I visited an integrator who equips university robotics laboratories. He wants a tendon-driven robotic right hand: five fingers, a flexible palm and a short forearm. His customers study how a cupping palm helps a grasp. He fits each hand to one laboratory's arm or bench stand, and its technicians then keep it running. He expects ten a year.

What he needs:
- **Size:** 175 to 225 mm from the forearm's end to the middle fingertip, and at most 370 mm from the mounting face. The forearm stays within 90 x 75 mm.
- **Mass:** at most 800 g, because the arms are small.
- **Load:** 0.2 kg on each fingertip and 1 kg in the whole hand, held for minutes at a time. A 10 N push that bends a straight finger backwards must do no harm.
- **Motion:** from open to a fist within 1 s. The knuckles bend separately from the joints beyond them. The thumb meets the tips of index and middle finger.
- **Palm:** the little finger's side folds in by at least 20 degrees as the hand closes, the index side by less than 10.
- **Mounting:** his plates have four M3 screws on 58 x 14 mm, which enter up to 4.5 mm. Two 3 mm dowels stand 40 mm apart on the pattern's long centre line and project 2.5 mm.
- **Supply and control:** 5 V, 30 A, with a stop switch in the line. The computer must read the position and load of every drive.
- **Use:** indoors and dry, a few hundred grasps a day.
- **Repair:** fingers and tendons are changed with hand tools, without scrapping sound pieces.

Price is in the middle range. Cost matters, but easy repair matters more. We are a small prototype workshop. There is no money for metal moulds, and one technician builds each hand.

# The design

**What the fingers must carry**

The middle finger's load point lies 89 mm from the knuckle's contact line. There 0.2 kg (1.96 N) asks 0.17 N m of the knuckle and, 44 mm from the next joint, 0.09 N m of that one. The 10 N push asks 0.89 N m of the knuckle's extension stop.

**1. Ten drives, in the forearm**

- A suitable bus servo is 20 x 34 mm and 26 mm high with its horn. The palm is only 23 mm thick below the knuckles, so servos there would stiffen and swell it.
- One tendon per finger would save four servos, but could not bend the knuckle separately. Each finger therefore gets a long flexor and a lumbrical, which bends the knuckle but not the joints beyond it.
- The thumb has one tendon to oppose it and one to flex it. A single tendon would always move the softer joint first.
- Opening tendons with ten more servos would add 230 g and break the mass limit. Springs open the hand.

**2. Tendons that pass under other drums**

- Nine servos lie across the front in five rows, 20.2 mm apart. The tenth lies on the back, because the thumb's flexor must leave the carpus close behind the opposition axis.
- The drums are 16 mm across. A servo limited to 1.4 A gives 0.93 x 1.4/1.8 = 0.72 N m, or 88 N at 8.2 mm. The braid breaks above 350 N.
- With all drums at one height, the ring lumbrical would pass 6.3 mm from the axis of the ring flexor's drum, whose radius is 8 mm. Guide posts would add bends and friction.
- So the tendons leave their drums at four heights: 2.8, 5.7, 8 and 9.5 mm above the horn. The three higher kinds of spool have an 8.5 mm neck, beside which the lower tendons run straight to the wrist.

**3. Finger joints that roll**

- Two round bone ends roll on each other, tied by crossed cords. Each 90-degree joint turns 45 degrees about each of two centres.
- A single pin is simpler, but the return spring over the joint then loses the length between the centres. At the middle joint the closed spring spans 12 + 2 x 0.707 x (2.5 + 3.9) = 21 mm, and 12 mm of that is the centre distance.
- The springs are straight nickel-titanium strands of seven wires. A 0.9 mm strand has 0.3 mm wires. Bent through 90 degrees over an arc of about 23 mm, they strain by 0.15 x 1.57/23 = 1 %. A solid wire would strain three times as much.
- A 1.2 mm stainless tongue links the two centres and resists twisting. Heels on the bones stop extension and toes stop flexion.

**4. The knuckle's sharp bend**

- Both tendons turn sharply at a closed knuckle, where braid under 88 N would cut into nylon. They run over a 2 mm steel dowel instead.
- The knuckle swings 13 degrees each way on a pin in the metacarpal. The spread is passive and the return strands centre it.

**5. A palm that folds but does not shorten**

- A soft slab would flex, but two tendons press each finger toward the wrist with up to 176 N and would squash it. Separate metacarpals on pins carry that load.
- Index and middle finger fold by 5 degrees, the ring finger by 15 and the little finger by 28. The flexors cup the palm and 1 mm nickel-titanium wires return it.
- Index and middle finger share one 3 mm dowel, ring and little finger another. If a joint's two cheeks share the load, the shallowest seat bears 88/(3 x 2.5) = 12 MPa.
- The skin is soft silicone, mostly 2.4 mm thick, thinner in the thumb's web and thicker over the mounds of the palm. It stretches over the digits.

**6. The thumb's saddle**

Two crossed pins give 65 degrees of opposition, and 22 of flexion with 20 of extension. Its two outer joints roll like the fingers'.

**7. Torque: needed against given**

A servo may hold a fifth of its stall torque for long, which is 23 N in the tendon. With a friction coefficient of 0.12, bends leave 79 % of it at a closed knuckle and 62 % at the middle joint.

| Joint | Needed for 0.2 kg | Held for long | At the limit |
|---|---|---|---|
| Knuckle | 0.17 N m | 23 x 0.79 x 5.9 mm = 0.11 | 0.41 |
| Middle joint | 0.09 N m | 23 x 0.62 x 4.3 mm = 0.06 | 0.24 |
| Thumb's middle joint | 0.10 N m | 0.11 | 0.43 |

The return springs take up to 7 N of the flexor's pull as well. The fingers therefore lift 0.2 kg, but hold only about 0.1 kg for long.

**8. Power without a daisy chain**

Ten servos at 1.4 A draw 14 A, and their plugs carry 3 A each. A chain would overload the first plug. A hub board gives each servo its own lead and a 1.5 A resettable fuse, behind a 15 A main fuse that the supply can blow. Servo position and current go back over the same leads.

**How the pieces are made**

- **Bones, wrist block and spools:** PA12 by powder printing. Moulds for 26 different shapes would never pay at ten hands a year. Pin holes and the bones' tendon, wire and cord ways are drilled afterwards, and dowel seats are reamed 0.05 mm under size.
- **Frame, cover and bracket:** PETG by filament printing, laid so that few supports are needed.
- **Pads and palm skin:** silicone, cast in printed moulds round cores.
- **Tongues:** 304 stainless steel, laser-cut and tumbled.
- **Tendon liners:** PTFE tube, cut and flanged.
- **Hub board:** two-layer FR4 with soldered sockets.
- **Bought:** servos, strands, wires, braid, pins, screws, inserts and connectors.

**Order of assembly**

1. Press the nuts into the frame and melt in the inserts. Fit the nine front servos; two slide under lips from the next row.
2. Set the wrist block on the frame's ledge, so that the tendons' pull presses it home. Fit its rear screws before the tenth servo's bracket overlaps them.
3. Screw on the bracket with the tenth servo. Plug the leads into the hub board and close the cover.
4. Build the carpus with its tunnel, liners and saddle on the bench, then screw it to the wrist block.
5. Build each digit on the bench, slide it into its seat along its wire and press in the pin.
6. Thread the tendons and pull on the skin.
7. Drive the servos to zero, fit the spools and tie the tendons taut.

For service, a creeping tendon is taken up by resetting the servo's zero. With the skin off and its tendons freed at their spools, a finger comes off when its palm pin is drawn, which also frees its neighbour. Acetone loosens the glued wires.

**Check against the brief**

- **Hand length, 175 to 225 mm:** met, 201 mm.
- **Overall length, 370 mm:** met, 328 mm.
- **Forearm, 90 x 75 mm:** met, 78 x 65.5 mm over spools and rear bracket.
- **Mass, 800 g:** met on paper. The specified estimate is still 600 g, but the pieces add up to about 680 g without leads, cords and strands, so it must be weighed.
- **0.2 kg a tip and 1 kg in all, for minutes:** missed. It is held briefly, and about half of it for long. Before release the drums must shrink from 16 to 8 mm across and the current limit from 1.4 to 0.7 A: the lasting pull rises to 0.186/0.0042 = 44 N, which gives the knuckle 0.21 N m and the middle joint, less the springs' 7 N, 0.10 N m, while the peak stays under 88 N. The tendons' ways past the spools must be laid anew, and the hold is then to be tested. The model still has the 16 mm drums, their tendon ways and the 1.4 A limit.
- **10 N push:** to be tested. Over the heel's 5.6 mm it puts about 160 N into the knuckle's tongue, or 55 MPa beside its hole. The metacarpal's base takes more, 10 N x 160 mm = 1.6 N m, and its stress is still to be worked out.
- **Fist within 1 s:** not shown. In free air the sum passes by 0.07 s if the thumb flexes while it opposes, but it leaves out the servos' starting and stopping. Finger joints take 0.5 s, opposition 0.72 s and thumb flexion 0.33 s. One after the other, the thumb's two moves would take 1.05 s. Begun together, they could run it into the index finger: after 0.17 s it would be flexed by 30 degrees and opposed by only 15. So flexion starts at 0.6 s, with 54 degrees of opposition done, and ends at 0.93 s. With 8 mm drums the little finger winds in 25 mm of tendon in about 0.7 s, and the thumb flexes in about 0.5 s, so it must start by 0.5 s, with 45 degrees of opposition done. That uses up the whole second, so the controller's limit of 90 degrees a second on opposition must rise, and the fist be timed.
- **Separate knuckles:** met for bending a knuckle alone. The flexor also pulls at the knuckle, so curling the outer joints with the knuckle straight is to be tested. Its 7 N x 5.6 mm = 0.04 N m there must first be compared with the return strands, which may have to be stiffer.
- **Thumb to index and middle fingertip:** met by layout for the index finger, at 54 degrees of opposition. The middle finger is met by layout too, but only at all 65 degrees, with nothing in reserve, so the saddle's range must be widened. It does not reach the ring and little fingers.
- **Palm folding:** met by the bare joints, 28 and 5 degrees. With the skin on, it is to be tested.
- **Mounting:** met. Nuts sit in the inner side of a 4.55 mm end wall, so a screw that enters 4.5 mm ends only 0.3 mm short of the servos. The dowel holes are 2.8 mm deep.
- **Supply and feedback:** met, 14 A. No joint has its own sensor, so joint angles in a grasp are inferred.
- **A few hundred grasps a day:** tendon and wire life is to be tested.
- **Repair with hand tools:** to be tested. Pins, screws and glue that acetone loosens allow it.
- **Price:** not costed. Parts and hours must be added up before release.

**Weak spots that stay open**

- The thin wall at the flexor's mouth in the middle phalanges is estimated at 40 MPa at the current limit, close to the nylon's strength across its layers. It must be made thicker.
- The highest drum tilts its servo's output with 88 N x 12.5 mm = 1.1 N m, and I have no rating for that bearing. The maker must give one, or the drum must sit lower.
- The tightest tendon passes a turning spool with about 0.5 mm of air. The new tendon ways must allow for printing tolerance there.
- Flexed without opposing, the thumb meets the index finger beside its knuckle at about 30 of its 60 degrees. The controller therefore opposes it before it flexes that far.
- The little finger's knuckle presses into the palm skin within the first 5 of its 28 degrees of folding. The skin must stretch with it from there on, and may hold the fold back or wear. If so, it needs more room there.
- There is no brake. Grip without power rests on gear friction, so 1 kg may drop on a hand or foot when the stop switch is pressed. The instructions therefore forbid hands and feet under a held load, and have it carried low over a table. Whether his customers can work so is still to be asked of the integrator; if not, the drives need a brake.

design.py (build123d, millimetres) builds the pieces and their assembly, and ends with product, the parts list, where each made piece names the folder of its shop programs. Its other words: bodies: what moves as one, the first standing still; joins: how the copies of a body hold; joints: a tree, each at 0 in the pose drawn; stops: copies that meet at the end of a range; couples: gears, screws, belts and cables; springs: their two ends; cables: drawn only; order: each copy with the way it comes from, and how far; show: about six seconds of the product at work; stands: false if it is held, hung or bolted down; mounted: what a wall, door or bench holds; bends: pressed aside as the other moves; yearly: how many are made in a year; spec: the ratings, loads, sizes and flows of such a product; drives: what moves each axis; tools: tool points with their payload. Part 1 of 3:

FILE: design.py
"""Five-finger tendon hand with a flexible palm. A right hand: z toward the fingertips, x toward the thumb, the palm faces -y."""

import math
from bisect import bisect
from contextlib import contextmanager
from functools import cache
from itertools import accumulate
from typing import NamedTuple

from build123d import *


class Strand(NamedTuple):
    """A pair of extensors: straight 1 x 7 strand of superelastic NiTi. Its seven wires bend each on its own, with a third of a solid wire's strain."""
    d: float
    bore: float
    x: float         # each side of the middle
    mouth: float     # its bores begin this far behind a centre


class Roll(NamedTuple):
    """A rolling joint: two round bone ends of one radius, tied by crossed cords. It turns by half its flexion about each centre."""
    r: float
    width: float
    flex: float      # whole flexion of the joint
    toe: float       # length of its flexion stops, from the contact line of the closed joint; they reach past the tendons' pull
    axle: float      # pin or screw at each centre
    wire_y: float    # the extensors' distance behind the centres, at their mouths
    strand: Strand


class Axle(NamedTuple):
    """A pin through the carpus, on which two metacarpals swing: a point of it, and its lean."""
    x: float
    z: float
    lean: float


class Finger(NamedTuple):
    x: float         # contact line of the MCP
    z: float
    lean: float      # toward the thumb
    axle: Axle       # of its CMC joint
    proximal: float  # contact line to contact line
    middle: float
    distal: float
    cup: float       # range of the CMC
    base_screw: float    # anchor screws, from the nearest contact line
    head_screw: float
    middle_screw: float
    distal_screw: float

    @property
    def skew(self):
        """Slant of the CMC axis, which rolls the bone inward as it flexes."""
        return self.lean - self.axle.lean

    @property
    def palm(self):
        """CMC axis to MCP."""
        return ((self.x - self.axle.x) * sin(self.axle.lean) + (self.z - self.axle.z) * cos(self.axle.lean)) / cos(self.skew)


class Bow(NamedTuple):
    """The return spring of a CMC joint: a straight NiTi wire behind the pin, which carries no other load. It is tacked in a bore of one bone,
    so that it cannot walk, and slides in the other. None is fixed in the carpus: once the pin is drawn, it comes off with its small bone."""
    d: float
    free: float      # it bends over this length each side of the axis
    tacked: int      # 1 in the moving bone, -1 in the other
    grip: float      # its length in that bone's bore
    slide: float     # its length in the other bore, at rest; 4.8 or more stay in at full flexion
    behind: float    # distance of the bores' lines from the axis
    preset: float    # angle between the bores, which bends it further than straight and so presses the bone on its stop
    at: Location     # in the joint's frame


# Digits
LIFTER, EXTENSOR = Strand(1.2, 1.4, 1.5, 3), Strand(0.9, 1.1, 1.65, 2.5)   # their strain changes by 1.1 % at most in a full fist
MCP, PIP, DIP = Roll(7, 14.5, 90, 5.7, 2, 4.4, LIFTER), Roll(6, 14.5, 90, 4.8, 2, 3.9, EXTENSOR), Roll(5, 11, 80, 4, 2, 3.5, EXTENSOR)
THUMB_MCP, THUMB_IP = Roll(8, 14.5, 60, 6.4, 2.5, 5, LIFTER), Roll(6.5, 14.5, 80, 4.8, 2.5, 4.7, LIFTER)
INNER_AXLE, OUTER_AXLE = Axle(5.5, 161.5, 4), Axle(-21, 165, -24)
FINGERS = {
    "index": Finger(23.2, 227.5, 8.7, INNER_AXLE, 43, 26, 23, 5, 11.5, 11.5, 11, 11.5),
    "middle": Finger(-1.7, 233, 0, INNER_AXLE, 45, 27, 23, 5, 12.5, 11, 12, 11.5),
    "ring": Finger(-23.5, 224, -8.2, OUTER_AXLE, 41, 25, 23, 15, 12.5, 11, 11, 11.5),
    "little": Finger(-45.6, 217, -19, OUTER_AXLE, 36, 20, 21, 28, 13.5, 9.5, 10, 10),
}
PALM_PINS = {"middle": "index", "ring": "little"}   # the fingers on each pin; it stands out on the outer side, to be drawn
THUMB_AT, THUMB_LEAN, THUMB_TILT, THUMB_ROLL = (53.8, -19.5, 186.3), 30, 12, -111   # contact line of its MCP; tilt is toward the palm's side
THUMB_PROXIMAL, THUMB_DISTAL, THUMB_SCREW = 29.5, 33, 13
THUMB_PALM, THUMB_CRANK = 33.5, 2      # its CMC axis lies so far from the MCP and behind the bone's line, which lengthens the flexor's arm
THUMB_BEND = 16                        # at rest its proximal phalanx leans back from the metacarpal
THUMB_FLEX, THUMB_EXTEND, THUMB_OPPOSE = 22, 20, 65   # ranges of the saddle; it opposes as far as the middle finger
WAIST = 0.5                            # a proximal phalanx is this much slimmer each side between its ends
TIP_R = 3                              # the palm side of a distal bone's tip is rounded up to so far from its back, whose edge has half this radius
TONGUE_T, TONGUE_RIM, TONGUE_PLAY = 1.2, 1.35, 0.15   # steel tongue between the two centres, and its play each side
TONGUE_FREE = 3                        # its grooves let it swing this much further than the bones' stops do
HEEL = 0.8                             # height of the extension stops behind a centre, as a share of the radius
PIN_PRESS, PIN_WALL, PIN_PLAY, LEAD_IN = 0.02, {2: 0.3, 2.5: 0.3}, 0.3, 0.3   # coiled spring pins, drawn as they sit in holes of their nominal size
DOWEL_PRESS = 0.05                     # the seats of the solid ISO 2338 dowels are reamed this much under size
CORD_D, CORD_X, GROOVE_W, GROOVE_DEEP, TIE, TIE_D = 0.4, 3.3, 1, 0.7, 3.3, 1   # ligament cords; TIE: their holes behind a centre
KNOT_D = 2.2                           # a stopper knot in cord or tendon
TENDON_D, LANE = 0.4, 1.2              # LANE: half width of the tendon's way over a bone end
TENDON_BORE, TENDON_ROOF, MOUTH = 1.5, 1.2, 0.5   # a tendon's tunnel, the wall over it, and its start behind a centre
BELL_R, BELL_W, BELL_ANGLE = 3, 1, 45  # each mouth is rounded through all of the tendon's bend
BYPASS, BYPASS_BORE = 1.7, 1.2         # the flexor passes beside the middle phalanx's screw
CORD_TURN = 2.5                        # there the cords turn toward that screw so far behind the centre, past the roof of the flexor's mouth
WIRE_DIP = 2.2                         # the extensors' room to bend
# Their bores slope into each bone, so that the straight strands are bent already in the open hand and press the joints on their heels
HEAD_SLOPE, BASE_SLOPE, SPLAY = 7, 9, 2.5   # SPLAY: the pair at the MCP passes both sides of the fork's pin
FAST_L, SLIDE_L, TAIL_L, LIFTER_L = 5.5, 11.5, 4, 24.5   # from a mouth: a fixed end, a sliding one, the knuckle's guide, the end in a metacarpal
WINDOW_W, WINDOW_Y, WINDOW_Z = 4.6, 1.7, (8, 12.5)   # in the back of a proximal phalanx, from its two centres: the bores end in it
ANCHOR_D, ANCHOR_L, ANCHOR_PILOT, ANCHOR_SEAT, ANCHOR_SINK = 1.6, 8, 1.2, 3.4, 0.3
AXLE_HEAD, AXLE_HEAD_H, AXLE_SHOULDER, AXLE_THREAD, AXLE_THREAD_L = 4, 2, 10, 2, 3.5   # the thumb's shoulder screws
AXLE_PLAY, INSERT_L = 0.25, 4
PINS = {"Long pin": 18, "Short pin": 14, "Fork pin": 12, "Thumb pin": 16, "Palm pin": 32, "Saddle pin": 16, "Tendon pin": 14}

# Pads
PAD, PAD_CORNER, CHEEK_GAP = 2, 3, 0.2
PAD_NOTCH, PAD_TIP_W = 6.4, 16
STRAP, STRAP_END = 1.5, 1.5            # each pad closes round the back of its bone, up to so far from a centre
STUD_D, STUD_H, STUD_BACK = 2.4, 0.8, 9   # a fingertip's pad is buttoned on two studs, so far behind the tip
THUMB_PAD_W, THUMB_PAD_CORNER, THUMB_CAP, THUMB_TIP = 18.5, 4.5, 8, 4   # THUMB_TIP: silicone beyond the bone
THUMB_BACK, THUMB_NOSE = 8.3, 7.8
THUMB_LIP_R, THUMB_LIP_Z = 1.8, 1.5    # a round lip at the back of its first pad, over the extensors; so far beyond the head's centre

# Knuckles and metacarpals
SPREAD, SPREAD_BACK, SPREAD_PIN, SPREAD_PLAY = 13, 10, 2, 0.3   # passive spread: its range, its pivot behind the knuckle's centre
TAIL_R, TAIL_Y, FORK_R, FORK_W, FORK_Y, FORK_PLAY = 4.2, (-2.2, 4.6), 4.7, 12, (-5, 7), 0.2
FORK_STOP, KNOCK_OUT = 0.9, 1.2        # the fork's pin stops on a shoulder, this far under the tendons; a hole to drive it out
TENDON_PIN, TENDON_PIN_Z = 2, -1.2     # both tendons turn on a steel dowel across the knuckle, so far behind its centre
CORD_UNDER, CORD_DIVE = 0.8, 75        # the ligaments' room under that dowel, and the angle from the tip at which they leave the rolling face for it
GUIDE_BACK, GUIDE_L, GUIDE_Y, GUIDE_H = 31, 5, -6.4, 1.6   # tendon bridge on a metacarpal, from the MCP
FORK_TIP, BRIDGE_W, BRIDGE_Z, BRIDGE_SLOT = 4.35, 5.2, (1.3, 3.6), (1.4, 0.9)   # the fork's nose and its tendon bridge, from the pivot
SEAT_R, SEAT_W, SEAT_PLAY, SEAT_SIDE, SHOULDER, NECK = 4, 9, 0.3, 0.25, 6.5, 11   # round base of a CMC joint
CMC_PIN, CMC_PLAY, CHEEK_R, CHEEK_T, PIN_SEAT = 3, 0.1, 4.3, 3, 2.5   # it turns on a solid dowel between two cheeks; the dowel's depth in a blind cheek
CMC_SEAT, SADDLE_HALF = CMC_PIN - DOWEL_PRESS, SEAT_W / 2 + SEAT_SIDE + CHEEK_T
# The wires' strain changes by 0.9 % in the little finger, 0.9 % in the thumb's flexion, and 1.1 % in the saddle, whose wire is a 1 x 7 strand
PALM_WIRE = Bow(1, 12, 1, 7, 7, 5.6, 15, Location())
THUMB_WIRE = Bow(1, 10, -1, 5.5, 6.5, 4.2, 0, Rot(18, 0, 0))   # it centres the joint
SADDLE_WIRE = Bow(1.5, 9, 1, 6.5, 9, 6.8, 24, Pos(-2, 0, 0))
BOW_PLAY, BOW_SIDE, BOW_END, BOW_ROOM = 0.2, 0.4, 0.5, 2.2   # a wire's play in its bores, each side in its slot, and beyond its tacked and its sliding end
SADDLE_ANGLE, SADDLE_OUT, SADDLE_UP = 55, 15, 10.5   # the metacarpal's angle to the thumb's opposition axis; its flexion axis, out from and along that axis
SADDLE_BODY = [(-16, 11.5), (-12, 5.2), (5.5, 5.2), (6.5, 9.2), (-1.5, 18.6), (-5, 19)]   # the trapezium's side view: along and across that axis
HORN_AT, HORN_R = (9.3, -5.3, 3.7), 2.6              # a horn on its front cheek carries the opposing tendon's anchor, from the flexion axis
HORN_T, HORN_FOOT, HORN_FOOT_R = 4.8, (0.5, -0.8), 6   # that cheek is thicker, and has a broad foot in the body
HORN_AIM, HORN_BARREL = (34, 25), (6, 6)             # the anchor is a barrel along the tendon's pull: its turn in the cheek's plane and out of it; its size
KNOT_ROOM, HORN_BELL = (3, 2.8), 30                  # the pocket for the knot in its far end, outside the joint; its mouth is rounded through that angle
STAY_FOOT, STAY_BEND, STAY_TOP = (25, -6, 128.5), (27.5, -18, 134.2), (3, -3.5, 8)   # a cord from the wrist block to the trapezium

# Wrist and carpus
WRIST_Z, WRIST_NECK, WRIST_TOP = 111.5, 127, 133.5
WRIST_W, WRIST_FLAT, WRIST_Y, WRIST_RAMP_Y, WRIST_BACK = 66, 42, -5.5, -10, 5
WRIST_SCREWS, WRIST_SCREW_Z = (-11.5, 10.5), 119
WRIST_INSERT_L = 5.7
BACK_SCREWS, BACK_SCREW_Z, BACK_SEAT = (-18, 18), 122.5, 10   # two more screws draw the block against the frame from behind
COLLAR_W, COLLAR_Y, COLLAR_STEP = 76, (-10, 12), 0.5
COLLAR_GAP = 0.3       # the collar stands clear, so that the block bears on the frame's ledge
LAP_X, LAP_T, LAP_TOP, LAP_SCREWS, LAP_SCREW_Z, LAP_SEAT = (-22, 16), 5.6, 145.5, (-14, 3), 141, 7.8
TAPPING_D, TAPPING_HOLE, TAPPING_SEAT, TAPPING_PILOT = 2.9, 3.2, 6, 2.3   # the larger tapping screws
CARPUS_FRONT = -8
CARPALS = {  # proximal row: centre, size, lean, rounding
    "scaphoid": ((13, 0, 142), (22, 17, 19), 10, 4),
    "lunate": ((-4, 0, 141.5), (17, 17.5, 18), 0, 4),
    "triquetrum": ((-20.5, 0, 145), (21, 17, 23), -12, 4.5),
    "pisiform": ((-32, -4, 146), (9, 11, 12), -20, 3.5),
}
DISTAL_ROW = {"index": (15.5, 16, 20), "middle": (16.5, 17, 17), "ring": (14, 16, 19), "little": (15.5, 15, 17)}   # trapezoid, capitate, hamate
TUNNEL_X, TUNNEL_Z, TUNNEL_FRONT, TUNNEL_SEAT = (-30.5, 17.5), (140, 153), -17.5, -13   # roof of the carpal tunnel
TUNNEL_SCREWS, TUNNEL_PEGS, PEG_D, PEG_H = ((-20, 146.5), (7.2, 143.5)), ((-26, 145), (-6, 145)), 2.5, 2
LINER_D, LINER_BORE, LINER_Y, LINER_PLAY = 2, 1, -12, 0.2   # PTFE tubes for the tendons
FLANGE_D, FLANGE_T, FLARE_D, FLARE_L = 2.8, 0.5, 1.7, 0.8   # a liner's ends, and the flare of its mouths
THUMB_LINER, THUMB_LINER_LEAN, THUMB_LINER_L = (-2, -15.2, 141.5), 45, 15
FLEXOR_EYE, FLEXOR_BOSS, FLEXOR_WAY = (24, -2.5, 154), (7, 8), 2.6   # the thumb's flexor leaves the carpus close behind the opposition axis

# Palm skin: z, left edge, right edge, palm side, back, width over which an edge rounds
SKIN_ROWS = [
    (128, -37.5, 39, 16.5, 13.3, 9), (133, -41, 42.5, 20, 13.5, 11), (137, -43.5, 45.5, 21.5, 13.6, 13), (144, -46.5, 47, 22, 13.6, 14),
    (153, -49, 51.2, 21.5, 13.2, 17), (163, -51.5, 55.5, 19.5, 12.4, 18), (172, -54, 58.5, 16.5, 11.6, 18), (181, -54.6, 54, 14.5, 11, 18),
    (191, -55, 46, 13.2, 10.6, 15), (196.5, -55.4, 41.5, 12.8, 10.5, 12), (201, -55.4, 34, 12.6, 10.5, 9), (215, -55.4, 33.8, 12, 10.4, 7.5),
    (233, -55.4, 33.8, 10, 10, 7),
]
SKIN_WALL, WEB = 2.4, 0.7   # of Shore 00-50; the web on the thumb's side has that share of the wall
MOUND_X, MOUND_ROOM = (-2, 14), (0.2, 0.75)   # the mounds are padded: left and right of these x only such a share of their height is hollow, most where the saddle swings
CUFF, CUFFS = (20.6, 23.8, 4), {"index": -5.2, "middle": -6.6}   # a bead round two of the knuckles' openings, so far from the MCP
LIP_FLARE = (3, 4)                    # of those openings: outward and upward
# Ball and root of the thumb, little-finger side: x, z, half sizes, lean, height
MOUNDS = [(23, 169, 32, 36, 25, 14), (46, 165, 19, 32, 15, 8), (-31, 166, 23, 46, -18, 7)]
SKIN_TOP = [(-60, 200.5), (-50, 207), (-36, 216), (-28, 221), (-14, 227), (-8, 229.6), (3, 229.8), (7.5, 228.2),
            (10, 225.4), (13, 228.3), (20, 227.7), (29, 225.7), (34, 221.5), (40, 212), (70, 200)]
SKIN_HEM = [(-60, 130), (-19, 130), (-9, 131.5), (-2, 134), (6, 132.8), (15, 131.8), (24, 132.4), (40, 131), (70, 131)]
HEM_Z = 130                           # where the hem grips the wrist block's collar
SKIN_ARCH, SKIN_RAKE = 0.03, 0.12     # the top falls away to palm and back; the hem rises toward the palm side

# Forearm. The servo is an XC330: case holes on 16 x 30, horn with four holes for M2 tapping screws on a circle of 12
SERVO_L, SERVO_W, SERVO_H, SERVO_OFFSET, SERVO_HOLES, SERVO_FACE = 34, 20, 23, 7.5, (30, 16), -7
HORN_D, HORN_H, HORN_CIRCLE, HORN_SHAFT, M2_PITCH = 16, 3, 12, 6, 0.4
VOLTS, SERVO_AMPS, LIMIT_AMPS, BRANCH_AMPS, FUSE_AMPS = 5, 1.8, 1.4, 1.5, 15   # a servo at stall, and at the limit set in it
PLUG, PLUG_Z, PLUG_DEEP, PLUG_GRIP = (9.5, 6.5, 3.8), 7, 5.5, 0.02   # JST EHR-3
TAG, TAG_X = (9.6, 0.15, 19), 16.8
ROW_PITCH, ROW_1, COLUMN = 20.2, 95.6, 17.1
FRAME_W, FRAME_L, FRAME_RIM, FRAME_DECK, FRAME_FLOOR, FRAME_CORNER, POCKET_PLAY = 78, 127, -8.8, -6.5, 3, 4, 0.25
LIP_UNDER, LIP_TOP_X, LIP_HOLE, LIP_LOW_X = -7.6, (7.5, 19.5), (12.5, 2.2), -25
MOUNT_X, MOUNT_Y, MOUNT_HOLE, NUT_AF, NUT_H = 29, (-2, 12), 3.4, 5.5, 1.5   # M3 nuts behind the end wall, for a stand or an arm's adapter, whose screws enter 4.5
DOWEL_X, DOWEL_Y, DOWEL_D, DOWEL_DEEP = 20, 5, 3, 2.8   # two holes for its ISO 2338 dowels
# A tenth servo lies on the back and flexes the thumb: height of its axis, and its bracket
BACK_SERVO_Z, BRACKET_FLOOR, BRACKET_END, BRACKET_X, BRACKET_SCREWS = 102.5, 2, 2.5, (-17.5, 19.5, 35.5), ((-13, 112), (31, 119))
SPOOL_D, SPOOL_H, RECESS, RECESS_SQUARE, LOBE_D = 20, 13.5, 4.2, 9.4, 3.4
# The nearer the wrist, the higher a spool's drum lies. The tendons of the rows below pass straight under it, beside a slim neck, and touch nothing
LANES = {"Spool": 2.8, "Low spool": 5.7, "Mid spool": 8, "High spool": 9.5}   # height over the horn at which a tendon leaves its drum
SPOOL_SKIRT, SPOOL_FOOT, SPOOL_NECK, SPOOL_NECK_R = 1, 1.5, 8.5, 1   # SPOOL_NECK_R: the fillet at each end of the neck
DRUM_D, DRUM_Z, DRUM_FLARE, DRUM_FLANGE = 16, (-0.4, 1), 0.5, 0.8    # DRUM_Z: its edges, from the lane; DRUM_FLANGE: the rim between drum and neck
PORT_W, PORT_R = 2.6, 0.4             # each lobe opens into the drum's groove; the edges are rounded for the tendon
SPOOL_SCREW_L, SPOOL_SCREW_HOLE = 4, 2.2   # four countersunk screws, flush in the foot, are reached through the lobes
SPOOL_ANCHORS = [(-2.6, 1.1), (1.1, -2.6)]   # two screws in the recess hold the tendon's end; they stand clear of the lobes, over the neck
COVER_L, COVER_H, COVER_WALL, VENT, VENT_PITCH, VENT_COUNT = 92, 15, 1.6, (12, 2), (52, 6), 11
COVER_SCREW_X, COVER_SCREW_Z, COVER_LUG, COVER_BAY = 36.7, (14, 78), 3, 2.4
LEAD_X, LEAD_NOTCH = -11, (6, 3)      # the tenth servo's lead enters the cover
PETG_PILOT = 1.9                      # for tapping screws of 2.2
BOARD_W, BOARD_L, BOARD_T, BOARD_Z, BOARD_HOLES, BOARD_HOLE_D = 34, 84, 1.6, 46, (26, 77), 2.7
BOARD_GAP = 4.4                       # the pins under it stay 1 clear of the servos' screw heads
BUS_PITCH, POWER_AT, FUSE_AT, DATA_AT, LAMP_AT = 14, -35.5, -15, 37.5, 25   # along the board from its middle
SOCKET, LEAD_T, LEAD_LOOP = (10, 8.2, 4.2), 1.2, 6   # JST S3B-EH: wide, deep, high; a flat three-wire lead and its coil


class Drive(NamedTuple):
    row: int
    column: int      # -1 on the little finger's side
    way: int         # +1: the case lies on the thumb's side of its spool
    clock: float     # the spool's angle with the hand open
    spool: str       # its kind, which sets the tendon's lane
    liner_x: float


# F: long flexor, L: lumbrical, which bends the MCP and not the finger's other joints, O: opposition
DRIVES = {
    "thumb O": Drive(0, 0, 1, 25, "High spool", 0),
    "little F": Drive(1, -1, 1, 22, "Mid spool", -28), "middle F": Drive(1, 1, 1, 45, "Mid spool", -0.8),
    "ring F": Drive(2, -1, -1, -5, "Low spool", -15), "index F": Drive(2, 1, -1, 48, "Low spool", 11.6),
    "little L": Drive(3, -1, 1, 45, "Low spool", -25), "middle L": Drive(3, 1, 1, 42, "Low spool", 2.4),
    "ring L": Drive(4, -1, -1, 15, "Spool", -12), "index L": Drive(4, 1, -1, 2, "Spool", 15),
}
SERVOS = [*DRIVES, "thumb F"]

SERVO_BACK = SERVO_FACE + SERVO_H
FRAME_BACK = SERVO_BACK + FRAME_FLOOR
BOARD_Y = FRAME_BACK + BOARD_GAP
CUT, LOW = Mode.SUBTRACT, (Align.CENTER, Align.CENTER, Align.MIN)
HERE = Location()


def sin(a):
    return math.sin(math.radians(a))


def cos(a):
    return math.cos(math.radians(a))


def tan(a):
    return math.tan(math.radians(a))


def point(frame, x=0, y=0, z=0):
    return (frame * Pos(x, y, z)).position


def way(frame, x=0, y=0, z=0):
    return (point(frame, x, y, z) - frame.position).normalized()


# ---------------------------------------------------------------- frames
def finger_frame(f, along=0):
    return Pos(f.x, 0, f.z) * Rot(0, f.lean, 0) * Pos(0, 0, along)


def seat_frame(f):
    return finger_frame(f, -f.palm) * Rot(0, -f.skew, 0)


THUMB = Pos(*THUMB_AT) * Rot(0, THUMB_LEAN, 0) * Rot(THUMB_TILT, 0, 0) * Rot(0, 0, THUMB_ROLL)
THUMB_HEAD = Pos(0, -THUMB_CRANK, THUMB_PALM - THUMB_MCP.r)                     # in its metacarpal
THUMB_BASE = Rot(THUMB_BEND, 0, 0)                                              # in its proximal phalanx
THUMB_CMC = THUMB * Pos(0, 0, -THUMB_MCP.r) * THUMB_HEAD.inverse()
SADDLE = Location(Plane((-SADDLE_UP, 0, SADDLE_OUT), x_dir=(0, -1, 0), z_dir=(-cos(SADDLE_ANGLE), 0, sin(SADDLE_ANGLE))))   # in the trapezium
TRAPEZIUM = THUMB_CMC * SADDLE.inverse()
THUMB_LINER_FRAME = Pos(*THUMB_LINER) * Rot(0, THUMB_LINER_LEAN, 0)
BOARD = Pos(0, BOARD_Y, BOARD_Z) * Rot(90, 0, 0) * Rot(0, 180, 0)               # parts toward the cover
TO_PALM, TO_BACK, TO_SIDE = Rot(90, 0, 0), Rot(-90, 0, 0), Rot(0, 90, 0)        # turn z to -y, +y, +x


def palm_pin_frame(inner):
    """At the blind end of the pin that an inner finger shares with its outer neighbour; z points out along it."""
    f = FINGERS[inner]
    side = math.copysign(1, f.axle.lean)
    return seat_frame(f) * Rot(0, 90 * side, 0) * Pos(0, 0, -SEAT_W / 2 - SEAT_SIDE - PIN_SEAT)


def palm_pin_depth(inner):
    return (seat_frame(FINGERS[PALM_PINS[inner]]).position - palm_pin_frame(inner).position).length + SEAT_W / 2 + SEAT_SIDE + CHEEK_T


def spool_of(name):
    return DRIVES[name].spool if name in DRIVES else "Spool"


def servo_frame(name):
    """On the output axis in the case's face: z out of the face, x along the case."""
    if name not in DRIVES:
        return Location(Plane((FLEXOR_EYE[0] - HORN_H - LANES[spool_of(name)], FRAME_BACK + BRACKET_FLOOR + SERVO_W / 2, BACK_SERVO_Z), x_dir=(0, 0, 1), z_dir=(1, 0, 0)))
    d = DRIVES[name]
    return Pos(d.column * COLUMN - d.way * SERVO_OFFSET, SERVO_FACE, ROW_1 - d.row * ROW_PITCH) * TO_PALM * Rot(0, 0, 90 - 90 * d.way)


def drum_frame(name):
    """On the horn's face: y toward the hand. The tendon leaves on the -x side."""
    return servo_frame(name) * Pos(0, 0, HORN_H) * Rot(0, 0, 90 * DRIVES[name].way - 90 if name in DRIVES else -90)


def spool_frame(name):
    return drum_frame(name) * Rot(0, 0, DRIVES[name].clock if name in DRIVES else 0)


def plug_frame(name):
    """On the floor of the servo's socket that takes its lead."""
    return servo_frame(name) * Pos(SERVO_OFFSET, PLUG_Z * (-1 if name.startswith("thumb") else 1), PLUG_DEEP - SERVO_H)


def socket_side(name):
    return {"thumb O": 1, "thumb F": -1}.get(name) or DRIVES[name].column


def socket_frame(name):
    """On the hub board, at the mouth of a servo's socket; y points out of it."""
    row = DRIVES[name].row if name in DRIVES else 0
    return Pos(-socket_side(name) * BOARD_W / 2, BUS_PITCH * (2 - row), BOARD_T) * Rot(0, 0, 90 * socket_side(name))


def liner_length(name):
    """Between its flanges."""
    return THUMB_LINER_L if name == "thumb O" else TUNNEL_Z[1] - TUNNEL_Z[0]


def liner_frame(name):
    """At a liner's lower end."""
    return THUMB_LINER_FRAME if name == "thumb O" else Pos(DRIVES[name].liner_x, LINER_Y, TUNNEL_Z[0])


def flexor_frame():
    """At the carpus's eye for the thumb's flexor; z runs along the tendon, which comes straight from its drum."""
    reach = Vector(FLEXOR_EYE) - point(drum_frame("thumb F"), z=LANES[spool_of("thumb F")])
    return Pos(*FLEXOR_EYE) * Rot(math.degrees(math.atan2(-reach.Y, reach.Z) - math.asin((DRUM_D + TENDON_D) / 2 / reach.length)), 0, 0)


# ---------------------------------------------------------------- features that many pieces share
def block(x, y, z, mode=Mode.ADD, at=HERE):
    """A box between limits."""
    with Locations(at * Pos(sum(x) / 2, sum(y) / 2, sum(z) / 2)):
        Box(abs(x[1] - x[0]), abs(y[1] - y[0]), abs(z[1] - z[0]), mode=mode)


def rod(a, b, d, mode=CUT, at=HERE):
    """A bore, or a round boss, from a to b."""
    a, b = point(at, *a), point(at, *b)
    with Locations(Plane(a, z_dir=b - a)):
        Cylinder(d / 2, (b - a).length, align=LOW, mode=mode)


def lead_in(mouth, inward, d, at=HERE, size=LEAD_IN):
    with Locations(Plane(point(at, *mouth), z_dir=way(at, *inward))):
        Cone(d / 2 + size, d / 2 - 0.1, size + 0.1, align=LOW, mode=CUT)


def mouth_lead_in(x, y, z, size=2 * LEAD_IN):
    """Chamfers the mouth, at y, of a pocket between limits that opens toward -y."""
    with BuildSketch(Plane.XZ.offset(-y - size), mode=Mode.PRIVATE) as s:
        with Locations((sum(x) / 2, sum(z) / 2)):
            Rectangle(x[1] - x[0], z[1] - z[0])
    extrude(Plane.XZ.offset(-y - size).location * s.sketch_local, amount=size, dir=(0, -1, 0), taper=-45, mode=CUT)


def across(sketch, x0, x1, mode=Mode.ADD, at=HERE):
    """Extrudes a side profile (y, z) from x0 to x1."""
    extrude(at * Plane.YZ.offset(x0).location * sketch, amount=x1 - x0, dir=way(at, x=1), mode=mode)


def through(sketch, y0, y1, mode=Mode.ADD, at=HERE):
    """Extrudes a front profile (x, z) from y0 to y1."""
    extrude(at * Plane.XZ.offset(-y0).location * sketch, amount=y1 - y0, dir=way(at, y=1), mode=mode)


def polygon(*corners):
    with BuildSketch() as s:
        Polygon(*corners, align=None)
    return s.sketch


def mirrored(*right):
    """A symmetric outline from its right half."""
    return polygon(*right, *[(-x, z) for x, z in reversed(right)])


def stadium(a, ra, b, rb):
    """Two circles and their outer tangents."""
    a, b = Vector(*a), Vector(*b)
    heading, open_by = math.degrees(math.atan2((b - a).Y, (b - a).X)), math.degrees(math.acos((ra - rb) / (b - a).length))
    on = lambda centre, r, angle: centre + Vector(r * cos(heading + angle), r * sin(heading + angle))
    with BuildSketch() as s:
        with BuildLine():
            ThreePointArc(on(a, ra, open_by), on(a, ra, 180), on(a, ra, -open_by))
            Line(on(a, ra, -open_by), on(b, rb, -open_by))
            ThreePointArc(on(b, rb, -open_by), on(b, rb, 0), on(b, rb, open_by))
            Line(on(b, rb, open_by), on(a, ra, open_by))
        make_face()
    return s.sketch


def section(z, width, y0, y1, corner, at=HERE):
    with BuildSketch() as s:
        RectangleRounded(width, y1 - y0, corner)
    return at * Pos(0, (y0 + y1) / 2, z) * s.sketch


def pebble(at, size, corner):
    with BuildPart() as p:
        Box(*size)
        fillet(p.edges().filter_by(Axis.Y), corner)
        chamfer([edge for face in p.faces().filter_by(Axis.Y) for edge in face.edges()], 0.6 * corner)
    return at * p.part


# ---------------------------------------------------------------- rolling bone ends
BASE_END = Rot(0, 180, 0)    # a bone's origin is the centre of its base; in an end's frame z points out of the bone


def tongue_r(j):
    return j.axle / 2 + TONGUE_RIM


def lands(j):
    """A bone end's two outer rolling faces, beyond the cords' grooves."""
    return [(side * (CORD_X + GROOVE_W / 2), side * j.width / 2) for side in (-1, 1)]


def toes(j, at, mode=Mode.ADD):
    """The flexion stops: flats that run on from the rolling faces, and lie on those of the other bone when the joint is closed"""
    for x in lands(j):
        block(x, (-j.toe, 0), (j.r / 2, j.r), mode, at * Rot(j.flex / 2, 0, 0))


def toe_tip(j):
    tip = point(Rot(j.flex / 2, 0, 0), 0, -j.toe, j.r)
    return tip.Y, tip.Z


def roll_end(j, at, tie=TIE, lane=(-LANE, LANE), hole=TIE_D):
    """Two heels that stop the joint straight, and two toes that stop it bent; a groove for the tongue; ways for tendon, wires and cords."""
    rim, half, far, slot, strand = tongue_r(j) + 0.1, j.flex / 2 + TONGUE_FREE, 2 * j.r, TONGUE_T / 2 + TONGUE_PLAY, j.strand
    for x in lands(j):
        block(x, (0, HEEL * j.r), (0, j.r), at=at)
    toes(j, at)
    with BuildSketch() as groove:
        with Locations((0, -0.2)):
            Circle(rim + 0.05)
        Polygon((0, 0), (far, 0), (far, far), (-far * sin(half) - rim * cos(half), far * cos(half) - rim * sin(half)), (-rim * cos(half), -rim * sin(half)), align=None)
    across(groove.sketch, -slot, slot, CUT, at)
    through(mirrored((slot - 0.1, j.r - 1.4), (slot + LEAD_IN + 0.1, j.r + 0.1)), -rim, rim, CUT, at)   # lead-in for the tongue
    block(lane, (-far, TENDON_ROOF + TENDON_BORE + 0.1 - j.r), (-MOUTH, far), CUT, at)
    floor, wide = j.wire_y - strand.bore / 2 - 0.1, strand.x + strand.bore / 2 + 0.05
    across(polygon((floor, -strand.mouth), (floor - WIRE_DIP, j.r + 0.1), (far, far), (far, -strand.mouth)), -wide, wide, CUT, at)
    with BuildSketch() as track:
        with Locations((0, (far - tie) / 2)):
            Rectangle(2 * far, far + tie)
        with Locations((0, -far / 2)):
            SlotCenterToCenter(far, 2 * (j.r - GROOVE_DEEP), rotation=90, mode=CUT)
    for x in (-CORD_X, CORD_X):
        across(track.sketch, x - GROOVE_W / 2, x + GROOVE_W / 2, CUT, at)
        rod((x, -far, -tie), (x, far, -tie), hole, at=at)


def pin_hole(j, z=0, at=HERE):
    rod((-j.width, 0, z), (j.width, 0, z), j.axle, at=at)
    for side in (-1, 1):
        lead_in((side * j.width / 2, 0, z), (-side, 0, 0), j.axle, at)


def axle_hole(j, z=0):
    """Seat for a shoulder screw. Its shoulder stops on an insert in the far cheek, so it doesn't pinch the tongue."""
    rod((j.width, 0, z), (-j.width, 0, z), j.axle + AXLE_PLAY)
    rod((j.width / 2 - AXLE_SHOULDER, 0, z), (-j.width, 0, z), AXLE_THREAD + 1)
    lead_in((j.width / 2, 0, z), (-1, 0, 0), j.axle + AXLE_PLAY, size=0.15)


def bores(ways):
    """Cuts (from, to, diameter), a little past the first mouth."""
    for a, b, d in ways:
        rod(a - (b - a).normalized() * 0.3, b, d)


def wire_ways(j, at, slope, length, start=0, splay=0):
    """The two extensors' bores in a bone end, between two depths from their mouths."""
    spot = lambda side, deep: point(at, side * (j.strand.x + deep * tan(splay)), j.wire_y - deep * tan(slope), -j.strand.mouth - deep)
    return sorted(((spot(side, start), spot(side, length), j.strand.bore) for side in (-1, 1)), key=lambda w: w[0].X)


def tendon_y(j):
    """A taut tendon runs under the roof of its tunnel."""
    return TENDON_ROOF + TENDON_D / 2 - j.r


def tunnel_mouth(j, at, x=0, bore=TENDON_BORE, z=-MOUTH):
    return point(at, x, TENDON_ROOF + bore / 2 - j.r, z)


def bell(roof, outward, width=BELL_W):
    """Rounds the roof of a tunnel at a mouth; the roof lies toward -y."""
    run, rise = BELL_R * sin(BELL_ANGLE), BELL_R * (1 - cos(BELL_ANGLE))
    with BuildSketch() as s:
        with BuildLine():
            arc = TangentArc((0.05, -run), (0.05 - rise, 0), tangent=(0, 1))
            Polyline(arc @ 1, arc @ 1 + (arc % 1) * 0.5, (0.5, 0.4), (0.5, -run), arc @ 0)
        make_face()
    across(s.sketch, -width / 2, width / 2, CUT, Location(Plane(roof, x_dir=Vector(0, 1, 0).cross(outward), z_dir=outward)))


def trumpet(d, length, angle=BELL_ANGLE):
    """Half the section of a bore along -z whose mouth is rounded all round."""
    run, rise = BELL_R * sin(angle), BELL_R * (1 - cos(angle))
    with BuildSketch(Plane.XZ) as s:
        with BuildLine():
            arc = TangentArc((d / 2, -run), (d / 2 + rise, 0), tangent=(0, 1))
            Polyline(arc @ 1, (d / 2 + rise, 1), (0, 1), (0, -length), (d / 2, -length), arc @ 0)
        make_face()
    return s.sketch


def tunnel(a, b, d, bells=2):
    """A tendon's tunnel from a to b, with a bell mouth at a or at both ends."""
    along = (b - a).normalized()
    roof = along.cross(Vector(1, 0, 0)) * math.copysign(d / 2, -along.Z)
    rod(a - along * 0.3, b + along * 0.3, d)
    for mouth, outward in ((a, -along), (b, along))[:bells]:
        bell(mouth + roof, outward)


def centres(base, head, length):
    return length - base.r - head.r


def seat_y(base, head, length, z):
    """Where an anchor screw's head bears on the tapering palm face."""
    return ANCHOR_SINK - (base.r + (head.r - base.r) * z / centres(base, head, length))


def proximal_anchors(f):
    zs = (f.base_screw - MCP.r, f.proximal - f.head_screw - MCP.r)
    return [(x, seat_y(MCP, PIP, f.proximal, z), z) for z in zs for x in (-CORD_X, CORD_X)]


def middle_anchor(f):
    return 0, seat_y(PIP, DIP, f.middle, f.middle_screw - PIP.r), f.middle_screw - PIP.r


def distal_anchor(j, screw):
    return 0, ANCHOR_SINK - j.r, screw - j.r


def anchor_hole(x, y, z):
    rod((x, y, z), (x, y - 3, z), ANCHOR_SEAT)
    rod((x, y, z), (x, y + ANCHOR_L + 0.6, z), ANCHOR_PILOT)


def cord_ways(j, anchor, turn=1):
    """The palm-side cords of a base run on from their grooves to the screw in the middle."""
    for side in (-1, 1):
        through(stadium((side * CORD_X, turn), GROOVE_W / 2, (side * ANCHOR_D / 2, anchor[2] - 0.5), GROOVE_W / 2), -2 * j.r, anchor[1] + 0.15, CUT)


def proximal_widths(f):
    d, w = centres(MCP, PIP, f.proximal), MCP.width / 2
    return [(w, -MCP.r - 1), (w, 3), (w - WAIST, 7), (w - WAIST, d - 7), (w, d - 3), (w, d + PIP.r + 1)]


def middle_widths(f):
    d = centres(PIP, DIP, f.middle)
    return [(PIP.width / 2, -PIP.r - 1), (PIP.width / 2, 1.5), (DIP.width / 2, min(d - 1.5, 10)), (DIP.width / 2, d + DIP.r + 1)]


def distal_profile(j, length, grow=0.0):
    """Side view of a distal bone: a straight back, and a palm face that rounds into the tip."""
    tip = length - j.r - PAD + grow
    with BuildSketch() as s:
        with BuildLine():
            ThreePointArc((-j.r - grow, 0), (0, -j.r - grow), (j.r + grow, 0))
            Polyline((j.r + grow, 0), (j.r + grow, tip), (-j.r - grow, tip), (-j.r - grow, 0))
        make_face()
        fillet(s.vertices().group_by(Axis.Y)[-1].sort_by(Axis.X)[0], 2 * j.r - TIP_R + grow)
        fillet(s.vertices().group_by(Axis.Y)[-1].sort_by(Axis.X)[-1], TIP_R / 2 + grow)
    return s.sketch


def proximal_tunnel(f):
    return tunnel_mouth(MCP, BASE_END), tunnel_mouth(PIP, Pos(0, 0, centres(MCP, PIP, f.proximal))), TENDON_BORE


def proximal_wires(f):
    """The MCP's pair, which is fixed here, and the sliding ends of the pair for PIP and DIP."""
    return wire_ways(MCP, BASE_END, BASE_SLOPE, FAST_L) + wire_ways(PIP, Pos(0, 0, centres(MCP, PIP, f.proximal)), HEAD_SLOPE, SLIDE_L)


def middle_tunnel(f):
    return tunnel_mouth(PIP, BASE_END, -BYPASS, BYPASS_BORE), tunnel_mouth(DIP, Pos(0, 0, centres(PIP, DIP, f.middle)), BYPASS, BYPASS_BORE), BYPASS_BORE


def middle_wires(f):
    """The pair for PIP and DIP is fixed here, between its two joints, so that each of its ends slides for one joint only."""
    ends = zip(wire_ways(PIP, BASE_END, 0, 1), wire_ways(DIP, Pos(0, 0, centres(PIP, DIP, f.middle)), 0, 1))
    return [(base[0], head[0], base[2]) for base, head in ends]


def distal_tunnel(j, screw):
    return tunnel_mouth(j, BASE_END), tunnel_mouth(j, BASE_END, z=j.r + 1 - screw), TENDON_BORE


def distal_wires(j, length):
    """They run out at the tip, from where a new strand is pushed in. The strands slide here, and get no glue."""
    return wire_ways(j, BASE_END, BASE_SLOPE, length - j.r - PAD - j.strand.mouth + 0.3)


def proximal(f):
    d, anchors = centres(MCP, PIP, f.proximal), proximal_anchors(f)
    with BuildPart() as p:
        across(stadium((0, 0), MCP.r, (0, d), PIP.r), -MCP.width, MCP.width)
        through(mirrored(*proximal_widths(f)), -10, 10, Mode.INTERSECT)
        roll_end(MCP, BASE_END, anchors[0][2], hole=ANCHOR_PILOT)
        roll_end(PIP, Pos(0, 0, d), d - anchors[2][2], hole=ANCHOR_PILOT)
        tunnel(*proximal_tunnel(f))
        block((-WINDOW_W / 2, WINDOW_W / 2), (WINDOW_Y, 10), (WINDOW_Z[0], d - WINDOW_Z[1]), CUT)
        bores(proximal_wires(f))
        through(polygon((0, -MCP.r), (CORD_X / 2 + 0.4, -MCP.r), (CORD_X + 0.4, anchors[1][2]), (CORD_X - 0.7, anchors[1][2])), -10, anchors[1][1] + TENDON_D, CUT)   # the lumbrical's way to its screw
        for x, y, z in anchors:
            rod((x, y, z), (x, y - 3, z), ANCHOR_SEAT)
        pin_hole(MCP)
        pin_hole(PIP, d)
    return p.part


def middle(f):
    d = centres(PIP, DIP, f.middle)
    reach = BYPASS + BELL_W / 2 + 0.05   # the flexor's lanes end beside its rounded mouths, and leave a wall toward the cords' grooves
    with BuildPart() as p:
        across(stadium((0, 0), PIP.r, (0, d), DIP.r), -PIP.width, PIP.width)
        through(mirrored(*middle_widths(f)), -10, 10, Mode.INTERSECT)
        roll_end(PIP, BASE_END, lane=(-reach, 0))
        roll_end(DIP, Pos(0, 0, d), lane=(0, reach))
        tunnel(*middle_tunnel(f))
        bores((a, b + (b - a).normalized() * 0.3, bore) for a, b, bore in middle_wires(f))
        anchor_hole(*middle_anchor(f))
        cord_ways(PIP, middle_anchor(f), CORD_TURN)
        pin_hole(PIP)
        pin_hole(DIP, d)
    return p.part


def distal(j, length, screw, axle, studs=True):
    anchor = distal_anchor(j, screw)
    with BuildPart() as p:
        across(distal_profile(j, length), -j.width / 2, j.width / 2)
        if studs:
            rod((-j.width / 2 - STUD_H, 0, length - j.r - STUD_BACK), (j.width / 2 + STUD_H, 0, length - j.r - STUD_BACK), STUD_D, Mode.ADD)
        roll_end(j, BASE_END)
        tunnel(*distal_tunnel(j, screw), bells=1)
        block((-GROOVE_W / 2 + 0.1, GROOVE_W / 2 - 0.1), (-10, tendon_y(j) + TENDON_D), (TIE, anchor[2]), CUT)   # the flexor comes up to its screw
        bores(distal_wires(j, length))
        anchor_hole(*anchor)
        cord_ways(j, anchor)
        axle(j)
    return p.part


def tongue(j):
    with BuildPart() as p:
        with BuildSketch():
            SlotCenterToCenter(2 * j.r, 2 * tongue_r(j))
            with Locations((-j.r, 0), (j.r, 0)):
                Circle((j.axle + PIN_PLAY) / 2, mode=CUT)
        extrude(amount=TONGUE_T)
    return p.part


# ---------------------------------------------------------------- pads: sleeves of a palm plate, two round cheeks and a strap over the back
def pad_shell(widths, depth):
    """A pad's outside before its side view is cut: the bone's widths and depth, grown by the pad."""
    z0, z1 = widths[0][1], widths[-1][1]
    with BuildPart() as p:
        across(polygon((-depth(z0) - PAD, z0), (depth(z0) + STRAP, z0), (depth(z1) + STRAP, z1), (-depth(z1) - PAD, z1)), -20, 20)
        through(mirrored(*[(w + PAD, z) for w, z in widths]), -20, 20, Mode.INTERSECT)
        fillet([edge for edge in p.edges() if abs((edge % 0.5).Z) > 0.5], PAD_CORNER)
    return p.part


def link_pad(base, head, length, widths, plate, holes, notch=None):
    d = centres(base, head, length)
    depth = lambda z: base.r + (head.r - base.r) * z / d
    z0, z1, s0, s1 = plate[0], d - plate[1], STRAP_END, d - STRAP_END
    with BuildSketch() as side:
        add(stadium((0, 0), base.r - CHEEK_GAP, (0, d), head.r - CHEEK_GAP))
        Polygon((0, z0 - 4), (0, z1 + 2), (2 - depth(z1), z1 + 2), (-depth(z1) - PAD - 1, z1 - 1), (-depth(z0) - PAD - 1, z0 + 1), (3 - depth(z0), z0 - 4), align=None)
        Polygon((0, s0), (20, s0), (20, s1), (0, s1), align=None)
    with BuildPart() as p:
        add(pad_shell(widths, depth))
        across(side.sketch, -20, 20, Mode.INTERSECT)
        with BuildPart(mode=CUT):
            across(polygon((-20, z0), (-20, -20), (20, -20), (20, s0), (depth(s0), s0), (depth(s1), s1), (20, s1), (20, d + 20), (-20, d + 20), (-20, z1),
                           (-depth(z1), z1), (-depth(z0), z0)), -20, 20)
            through(mirrored(*widths), -20, 20, Mode.INTERSECT)
        toes(head, Pos(0, 0, d), CUT)
        for x, z, size in holes:
            rod((x, 0, z), (x, -20, z), size)   # open over screws and knots, where a clear pad would cover them
        if notch:
            through(notch_outline(z0, notch), -20, 0, CUT)
        for z in (0, d):
            rod((-20, 0, z), (20, 0, z), base.axle)
    return p.part


def notch_outline(z0, screw_z):
    """The bay in a pad that leaves the anchor screw free."""
    r = PAD_NOTCH / 2
    with BuildSketch() as s:
        add(stadium((0, z0 - 3), r + 0.3, (0, screw_z - 0.8), r - 0.2))
        add(mirrored((r + 1.6, z0 - 0.5), (r + 1.6, z0), (r - 0.2, z0 + 1.6)))
    return s.sketch


def proximal_pad(f):
    return link_pad(MCP, PIP, f.proximal, proximal_widths(f), (2.5, 0), [(x, z, ANCHOR_SEAT) for x, _, z in proximal_anchors(f)])


def middle_pad(f):
    screw, knot = middle_anchor(f)[2], centres(PIP, DIP, f.middle) - TIE
    knots = [(x, knot, KNOT_D) for x in (-CORD_X, CORD_X) if knot > screw + PAD_NOTCH / 2]
    return link_pad(PIP, DIP, f.middle, middle_widths(f), (0.8, -0.4), knots, screw)

def distal_pad(f):
    tip, z0, w, palm = f.distal - DIP.r, 0.3, DIP.width / 2, -DIP.r - PAD
    rows = [(-6, 2 * (w + PAD), palm), (-2, 2 * (w + PAD), palm), (2, PAD_TIP_W - 0.2, palm), (tip - 11, PAD_TIP_W, palm), (tip - 7, PAD_TIP_W, palm + 0.2),
            (tip - 4, PAD_TIP_W, palm + 1.3), (tip - 2, PAD_TIP_W - 0.4, palm + 2.9), (tip - 0.7, PAD_TIP_W - 1.9, palm + 4.7), (tip, PAD_TIP_W - 4.5, palm + 6.6)]
    with BuildSketch() as side:
        Circle(DIP.r - CHEEK_GAP)
        Polygon((DIP.r - CHEEK_GAP, 0), (DIP.r - CHEEK_GAP, STRAP_END), (20, STRAP_END), (20, tip + 1), (palm - 1, tip + 1), (palm - 1, z0 + 1), (2 - DIP.r, -3), align=None)
    with BuildSketch() as room:
        add(distal_profile(DIP, f.distal))
        Polygon((-20, z0), (-20, -20), (20, -20), (20, STRAP_END), (0, STRAP_END), (0, z0), align=None)
    with BuildPart() as p:
        loft([section(z, width, y, DIP.r + STRAP, PAD_CORNER) for z, width, y in rows])
        across(side.sketch, -20, 20, Mode.INTERSECT)
        across(room.sketch, -w, w, CUT)
        through(notch_outline(z0, f.distal_screw - DIP.r), -20, 0, CUT)
        rod((-20, 0, 0), (20, 0, 0), DIP.axle)
        rod((-20, 0, tip - STUD_BACK), (20, 0, tip - STUD_BACK), STUD_D)
    return p.part


def sleeve(rows):
    """The outside of a thumb pad, a rounded rectangle: rows of z, width, palm side, back."""
    return [section(z, w, y0, y1, min(THUMB_PAD_CORNER, 0.45 * w, 0.45 * (y1 - y0))) for z, w, y0, y1 in rows]


def thumb_proximal_room():
    d = centres(THUMB_MCP, THUMB_IP, THUMB_PROXIMAL)
    return mirrored((20, -20), (20, MOUTH), (THUMB_MCP.r, MOUTH), (THUMB_IP.r, d - MOUTH), (20, d - MOUTH), (20, d + 20))


@cache
def make_thumb_proximal_pad():
    a, b, w = THUMB_MCP, THUMB_IP, THUMB_PAD_W
    d = centres(a, b, THUMB_PROXIMAL)
    with BuildSketch() as side:
        add(stadium((0, 0), a.r - CHEEK_GAP, (0, d), b.r - CHEEK_GAP))
        Polygon((a.r - 2, -2), (a.r + 4, 2), (b.r + 6, d - 1), (b.r - 2, d + 1), (2 - b.r, d + 3.5), (-b.r - 6, d - 2), (-a.r - 5, 2), (0.5 - a.r, -5.6), (4 - a.r, -6.5), align=None)
    with BuildPart() as p:
        loft(sleeve([(-8.5, w, -10, 10), (0, w, -11.4, 11.4), (d / 2, w, -11.8, 11.8), (d, w, -10.2, 11.6), (d + 7, w, -7.5, 10.5)]))
        across(side.sketch, -20, 20, Mode.INTERSECT)
        across(thumb_proximal_room(), -a.width / 2, a.width / 2, CUT)
        lip = b.r + CHEEK_GAP + THUMB_LIP_R
        across(stadium((lip + 0.4, d - 2), THUMB_LIP_R, (lip, d + THUMB_LIP_Z), THUMB_LIP_R), -b.width / 2, b.width / 2)
        for z in (0, d):
            rod((0, 0, z), (20, 0, z), AXLE_HEAD)
    return p.part


@cache
def make_thumb_distal_pad():
    j, w, tip = THUMB_IP, THUMB_PAD_W, THUMB_DISTAL - THUMB_IP.r
    x, y, z = distal_anchor(j, THUMB_SCREW)
    with BuildSketch() as side:
        Circle(j.r - CHEEK_GAP)
        add(mirrored((j.r - 2, -2), (j.r + 5, 2.5), (j.r + 5, tip + 1)))
    with BuildSketch() as room:
        add(distal_profile(j, THUMB_DISTAL - THUMB_TIP + PAD))
        with Locations((0, MOUTH - 10)):
            Rectangle(40, 20)
    with BuildSketch() as outside:
        with BuildLine():
            nose = CenterArc((THUMB_BACK - THUMB_NOSE, tip - THUMB_NOSE), THUMB_NOSE, 0, 150)
            belly = Spline(nose @ 1, (-9.9, 14), (-10.8, 6), (-9.6, -8), tangents=(nose % 1, (0.15, -1)))
            Polyline(belly @ 1, (THUMB_BACK, -8), nose @ 0)
        make_face()
    with BuildPart() as p:
        across(outside.sketch, -w / 2, w / 2)
        fillet([e for f in p.faces().filter_by(Axis.X) for e in f.edges() if e.center().Z > -7], THUMB_PAD_CORNER - 0.5)
        across(side.sketch, -20, 20, Mode.INTERSECT)
        across(room.sketch, -j.width / 2, j.width / 2, CUT)
        rod((0, 0, 0), (20, 0, 0), AXLE_HEAD)
        rod((x, 0, z), (x, -20, z), ANCHOR_SEAT)
    return p.part


@cache
def make_thumb_cap():
    """A sleeve over the head of the thumb's metacarpal."""
    j, w = THUMB_MCP, THUMB_PAD_W
    with BuildSketch() as side:
        Circle(j.r - CHEEK_GAP)
        Polygon((j.r - CHEEK_GAP, 0), (2 - j.r, 2), (-j.r - 4, -2), (-j.r - 4, -THUMB_CAP), (20, -THUMB_CAP), (20, -j.strand.mouth), (j.r - CHEEK_GAP, -j.strand.mouth), align=None)
    with BuildPart() as p:
        extrude(section(-THUMB_CAP - 1, w, -j.r - PAD, j.r + STRAP, PAD_CORNER), amount=30)
        across(side.sketch, -20, 20, Mode.INTERSECT)
        across(polygon((-j.r, -20), (j.r, -20), (j.r, 20), (-20, 20), (-20, -MOUTH), (-j.r, -MOUTH)), -j.width / 2, j.width / 2, CUT)
        rod((-j.width / 2 - 1, 0, 0), (j.width / 2 + 1, 0, 0), j.axle)
    return p.part


# ---------------------------------------------------------------- thumb bones, knuckles, metacarpals
THUMB_ENDS = THUMB_BASE * BASE_END, Pos(0, 0, centres(THUMB_MCP, THUMB_IP, THUMB_PROXIMAL))   # of the proximal phalanx
THUMB_TUNNEL = tunnel_mouth(THUMB_MCP, THUMB_ENDS[0]), tunnel_mouth(THUMB_IP, THUMB_ENDS[1]), TENDON_BORE
THUMB_WIRES = wire_ways(THUMB_MCP, THUMB_ENDS[0], BASE_SLOPE, FAST_L) + wire_ways(THUMB_IP, THUMB_ENDS[1], HEAD_SLOPE, FAST_L - 1)   # both pairs are fixed here
HEAD_TUNNEL = tunnel_mouth(THUMB_MCP, THUMB_HEAD), tunnel_mouth(THUMB_MCP, THUMB_HEAD, z=-THUMB_CAP), TENDON_BORE   # in the metacarpal
HEAD_WIRES = wire_ways(THUMB_MCP, THUMB_HEAD, HEAD_SLOPE, SLIDE_L - 1)
KNUCKLE_WIRES = wire_ways(MCP, HERE, HEAD_SLOPE, TAIL_L, splay=SPLAY)
TENDON_PIN_Y = tendon_y(MCP) - (TENDON_D + TENDON_PIN) / 2
TENDON_PIN_AT = Pos(0, TENDON_PIN_Y, TENDON_PIN_Z)
CORD_FLOOR = TENDON_PIN_Y + TENDON_PIN / 2 + CORD_UNDER


@cache
def make_thumb_proximal():
    a, b = THUMB_MCP, THUMB_IP
    d = centres(a, b, THUMB_PROXIMAL)
    with BuildPart() as p:
        across(stadium((0, 0), a.r, (0, d), b.r), -a.width / 2, a.width / 2)
        roll_end(a, THUMB_ENDS[0])
        roll_end(b, THUMB_ENDS[1])
        tunnel(*THUMB_TUNNEL)
        bores(THUMB_WIRES)
        axle_hole(a)
        axle_hole(b, d)
    return p.part


@cache
def make_thumb_distal():
    return distal(THUMB_IP, THUMB_DISTAL - THUMB_TIP + PAD, THUMB_SCREW, axle_hole, studs=False)


def head_profile(j, back):
    with BuildSketch() as s:
        Circle(j.r)
        with Locations((0, -back / 2)):
            Rectangle(2 * j.r, back)
        with Locations((0, -back - 5)):
            Rectangle(40, 10, mode=CUT)
    return s.sketch


@cache
def make_knuckle():
    """The rolling head of a metacarpal. Its tail swings in the metacarpal's fork, where the MCP's two strands centre it.
    A boss as high as the toes carries the dowel on which flexor and lumbrical turn; they touch no nylon on the palm side."""
    back, strand, (crown, toe_z), w = SPREAD_BACK - FORK_R - 0.05, MCP.strand, toe_tip(MCP), MCP.width / 2
    dive = (GROOVE_DEEP - MCP.r) * sin(CORD_DIVE), (MCP.r - GROOVE_DEEP) * cos(CORD_DIVE)
    floor = lambda deep: (MCP.wire_y - strand.bore / 2 - 0.1 - deep * tan(HEAD_SLOPE), -strand.mouth - deep)
    with BuildPart() as p:
        with Locations(Pos(0, sum(TAIL_Y) / 2, -SPREAD_BACK) * TO_PALM):
            Cylinder(TAIL_R, TAIL_Y[1] - TAIL_Y[0])
        chamfer(p.edges().filter_by(GeomType.CIRCLE), LEAD_IN)
        block((-TAIL_R, TAIL_R), TAIL_Y, (-SPREAD_BACK, 1 - back))
        across(head_profile(MCP, back), -w, w)
        across(polygon((1 - MCP.r, -back), (crown + 1, -back), (crown, 1.5 - back), (crown, -MOUTH), (1 - MCP.r, 2.4)), -w, w)
        for x in lands(MCP):
            block(x, (crown, 1 - MCP.r), (-MOUTH, toe_z))
        across(polygon(floor(TAIL_L), (10, floor(TAIL_L)[1]), (10, -20), floor(17)), -TAIL_R + 1, TAIL_R - 1, CUT)   # the strands' room to bend
        roll_end(MCP, HERE)
        block((-LANE, LANE), (TENDON_PIN_Y, TENDON_ROOF + TENDON_BORE - MCP.r), (-back - 1, 0), CUT)
        block((-LANE, LANE), (-10, TENDON_PIN_Y), (TENDON_PIN_Z, 0), CUT)
        for x in (-CORD_X, CORD_X):
            across(polygon((-10, -TIE), (CORD_FLOOR, -TIE), (CORD_FLOOR, -MOUTH), dive, (-10, dive[1])), x - GROOVE_W / 2, x + GROOVE_W / 2, CUT)
        rod((-w - 1, 0, 0), (w + 1, 0, 0), TENDON_PIN - DOWEL_PRESS, at=TENDON_PIN_AT)
        lead_in((w, 0, 0), (-1, 0, 0), TENDON_PIN - DOWEL_PRESS, TENDON_PIN_AT)
        bores((a, b + (b - a) * 0.1, d) for a, b, d in KNUCKLE_WIRES)
        pin_hole(MCP)
        rod((0, -10, -SPREAD_BACK), (0, 10, -SPREAD_BACK), SPREAD_PIN + SPREAD_PLAY)
    return p.part


def cmc_base(flex, extend, top, at=HERE):
    """A round base for a seat; its shoulders meet the seat's rim at both ends of the range."""
    shoulder = lambda side, angle, r: (side * r * cos(angle), r * sin(angle) + 0.02)
    with BuildPart() as boss:
        rod((-SEAT_W / 2, 0, 0), (SEAT_W / 2, 0, 0), 2 * SEAT_R, Mode.ADD, at)
        chamfer(boss.edges().filter_by(GeomType.CIRCLE), LEAD_IN)
    add(boss.part)
    across(polygon((0, 0.02), shoulder(1, extend, SHOULDER), (SHOULDER * cos(extend), top), (-SHOULDER * cos(flex), top), shoulder(-1, flex, SHOULDER)), -SEAT_W / 2, SEAT_W / 2, at=at)


def cmc_eye(at=HERE):
    """The bore in a base, which runs on the pin."""
    rod((-SEAT_W, 0, 0), (SEAT_W, 0, 0), CMC_PIN + CMC_PLAY, at=at)
    for side in (-1, 1):
        lead_in((side * SEAT_W / 2, 0, 0), (-side, 0, 0), CMC_PIN + CMC_PLAY, at)


def cmc_cheeks(at):
    rod((-SEAT_W / 2 - SEAT_SIDE - CHEEK_T, 0, 0), (SEAT_W / 2 + SEAT_SIDE + CHEEK_T, 0, 0), 2 * CHEEK_R, Mode.ADD, at)


def cmc_seat(at):
    w = SEAT_W / 2 + SEAT_SIDE
    block((-w, w), (-12, 12), (0, 12), CUT, at)
    rod((-w, 0, 0), (w, 0, 0), 2 * (SEAT_R + SEAT_PLAY) + 0.1, at=at)
    through(mirrored((w - 0.1, CHEEK_R - 1.3), (w + LEAD_IN + 0.1, CHEEK_R + 0.1)), -CHEEK_R, CHEEK_R, CUT, at)   # lead-in between the cheeks


def cmc_pin_hole(at, face=SADDLE_HALF):
    """Through both cheeks."""
    rod((-SADDLE_HALF - 1, 0, 0), (face + 1, 0, 0), CMC_SEAT, at=at)
    lead_in((face, 0, 0), (-1, 0, 0), CMC_SEAT, at)


def bow_point(w, side, along, flex=0, inward=0):
    """(y, z) on the line of a wire's bore: side 1 in the moving bone, -1 in the fixed one."""
    a, e = w.preset / 2 + flex, w.behind - inward
    return e * cos(a) - along * sin(a), side * (e * sin(a) + along * cos(a))


def bow_reach(w, side):
    """From the axis to a wire's end."""
    return w.free + (w.grip if side == w.tacked else w.slide)


def bow_way(w, side, at=HERE):
    end = bow_reach(w, side) + (BOW_END if side == w.tacked else BOW_ROOM)
    return *(point(at * w.at, 0, *bow_point(w, side, t)) for t in (w.free, end)), w.d + BOW_PLAY
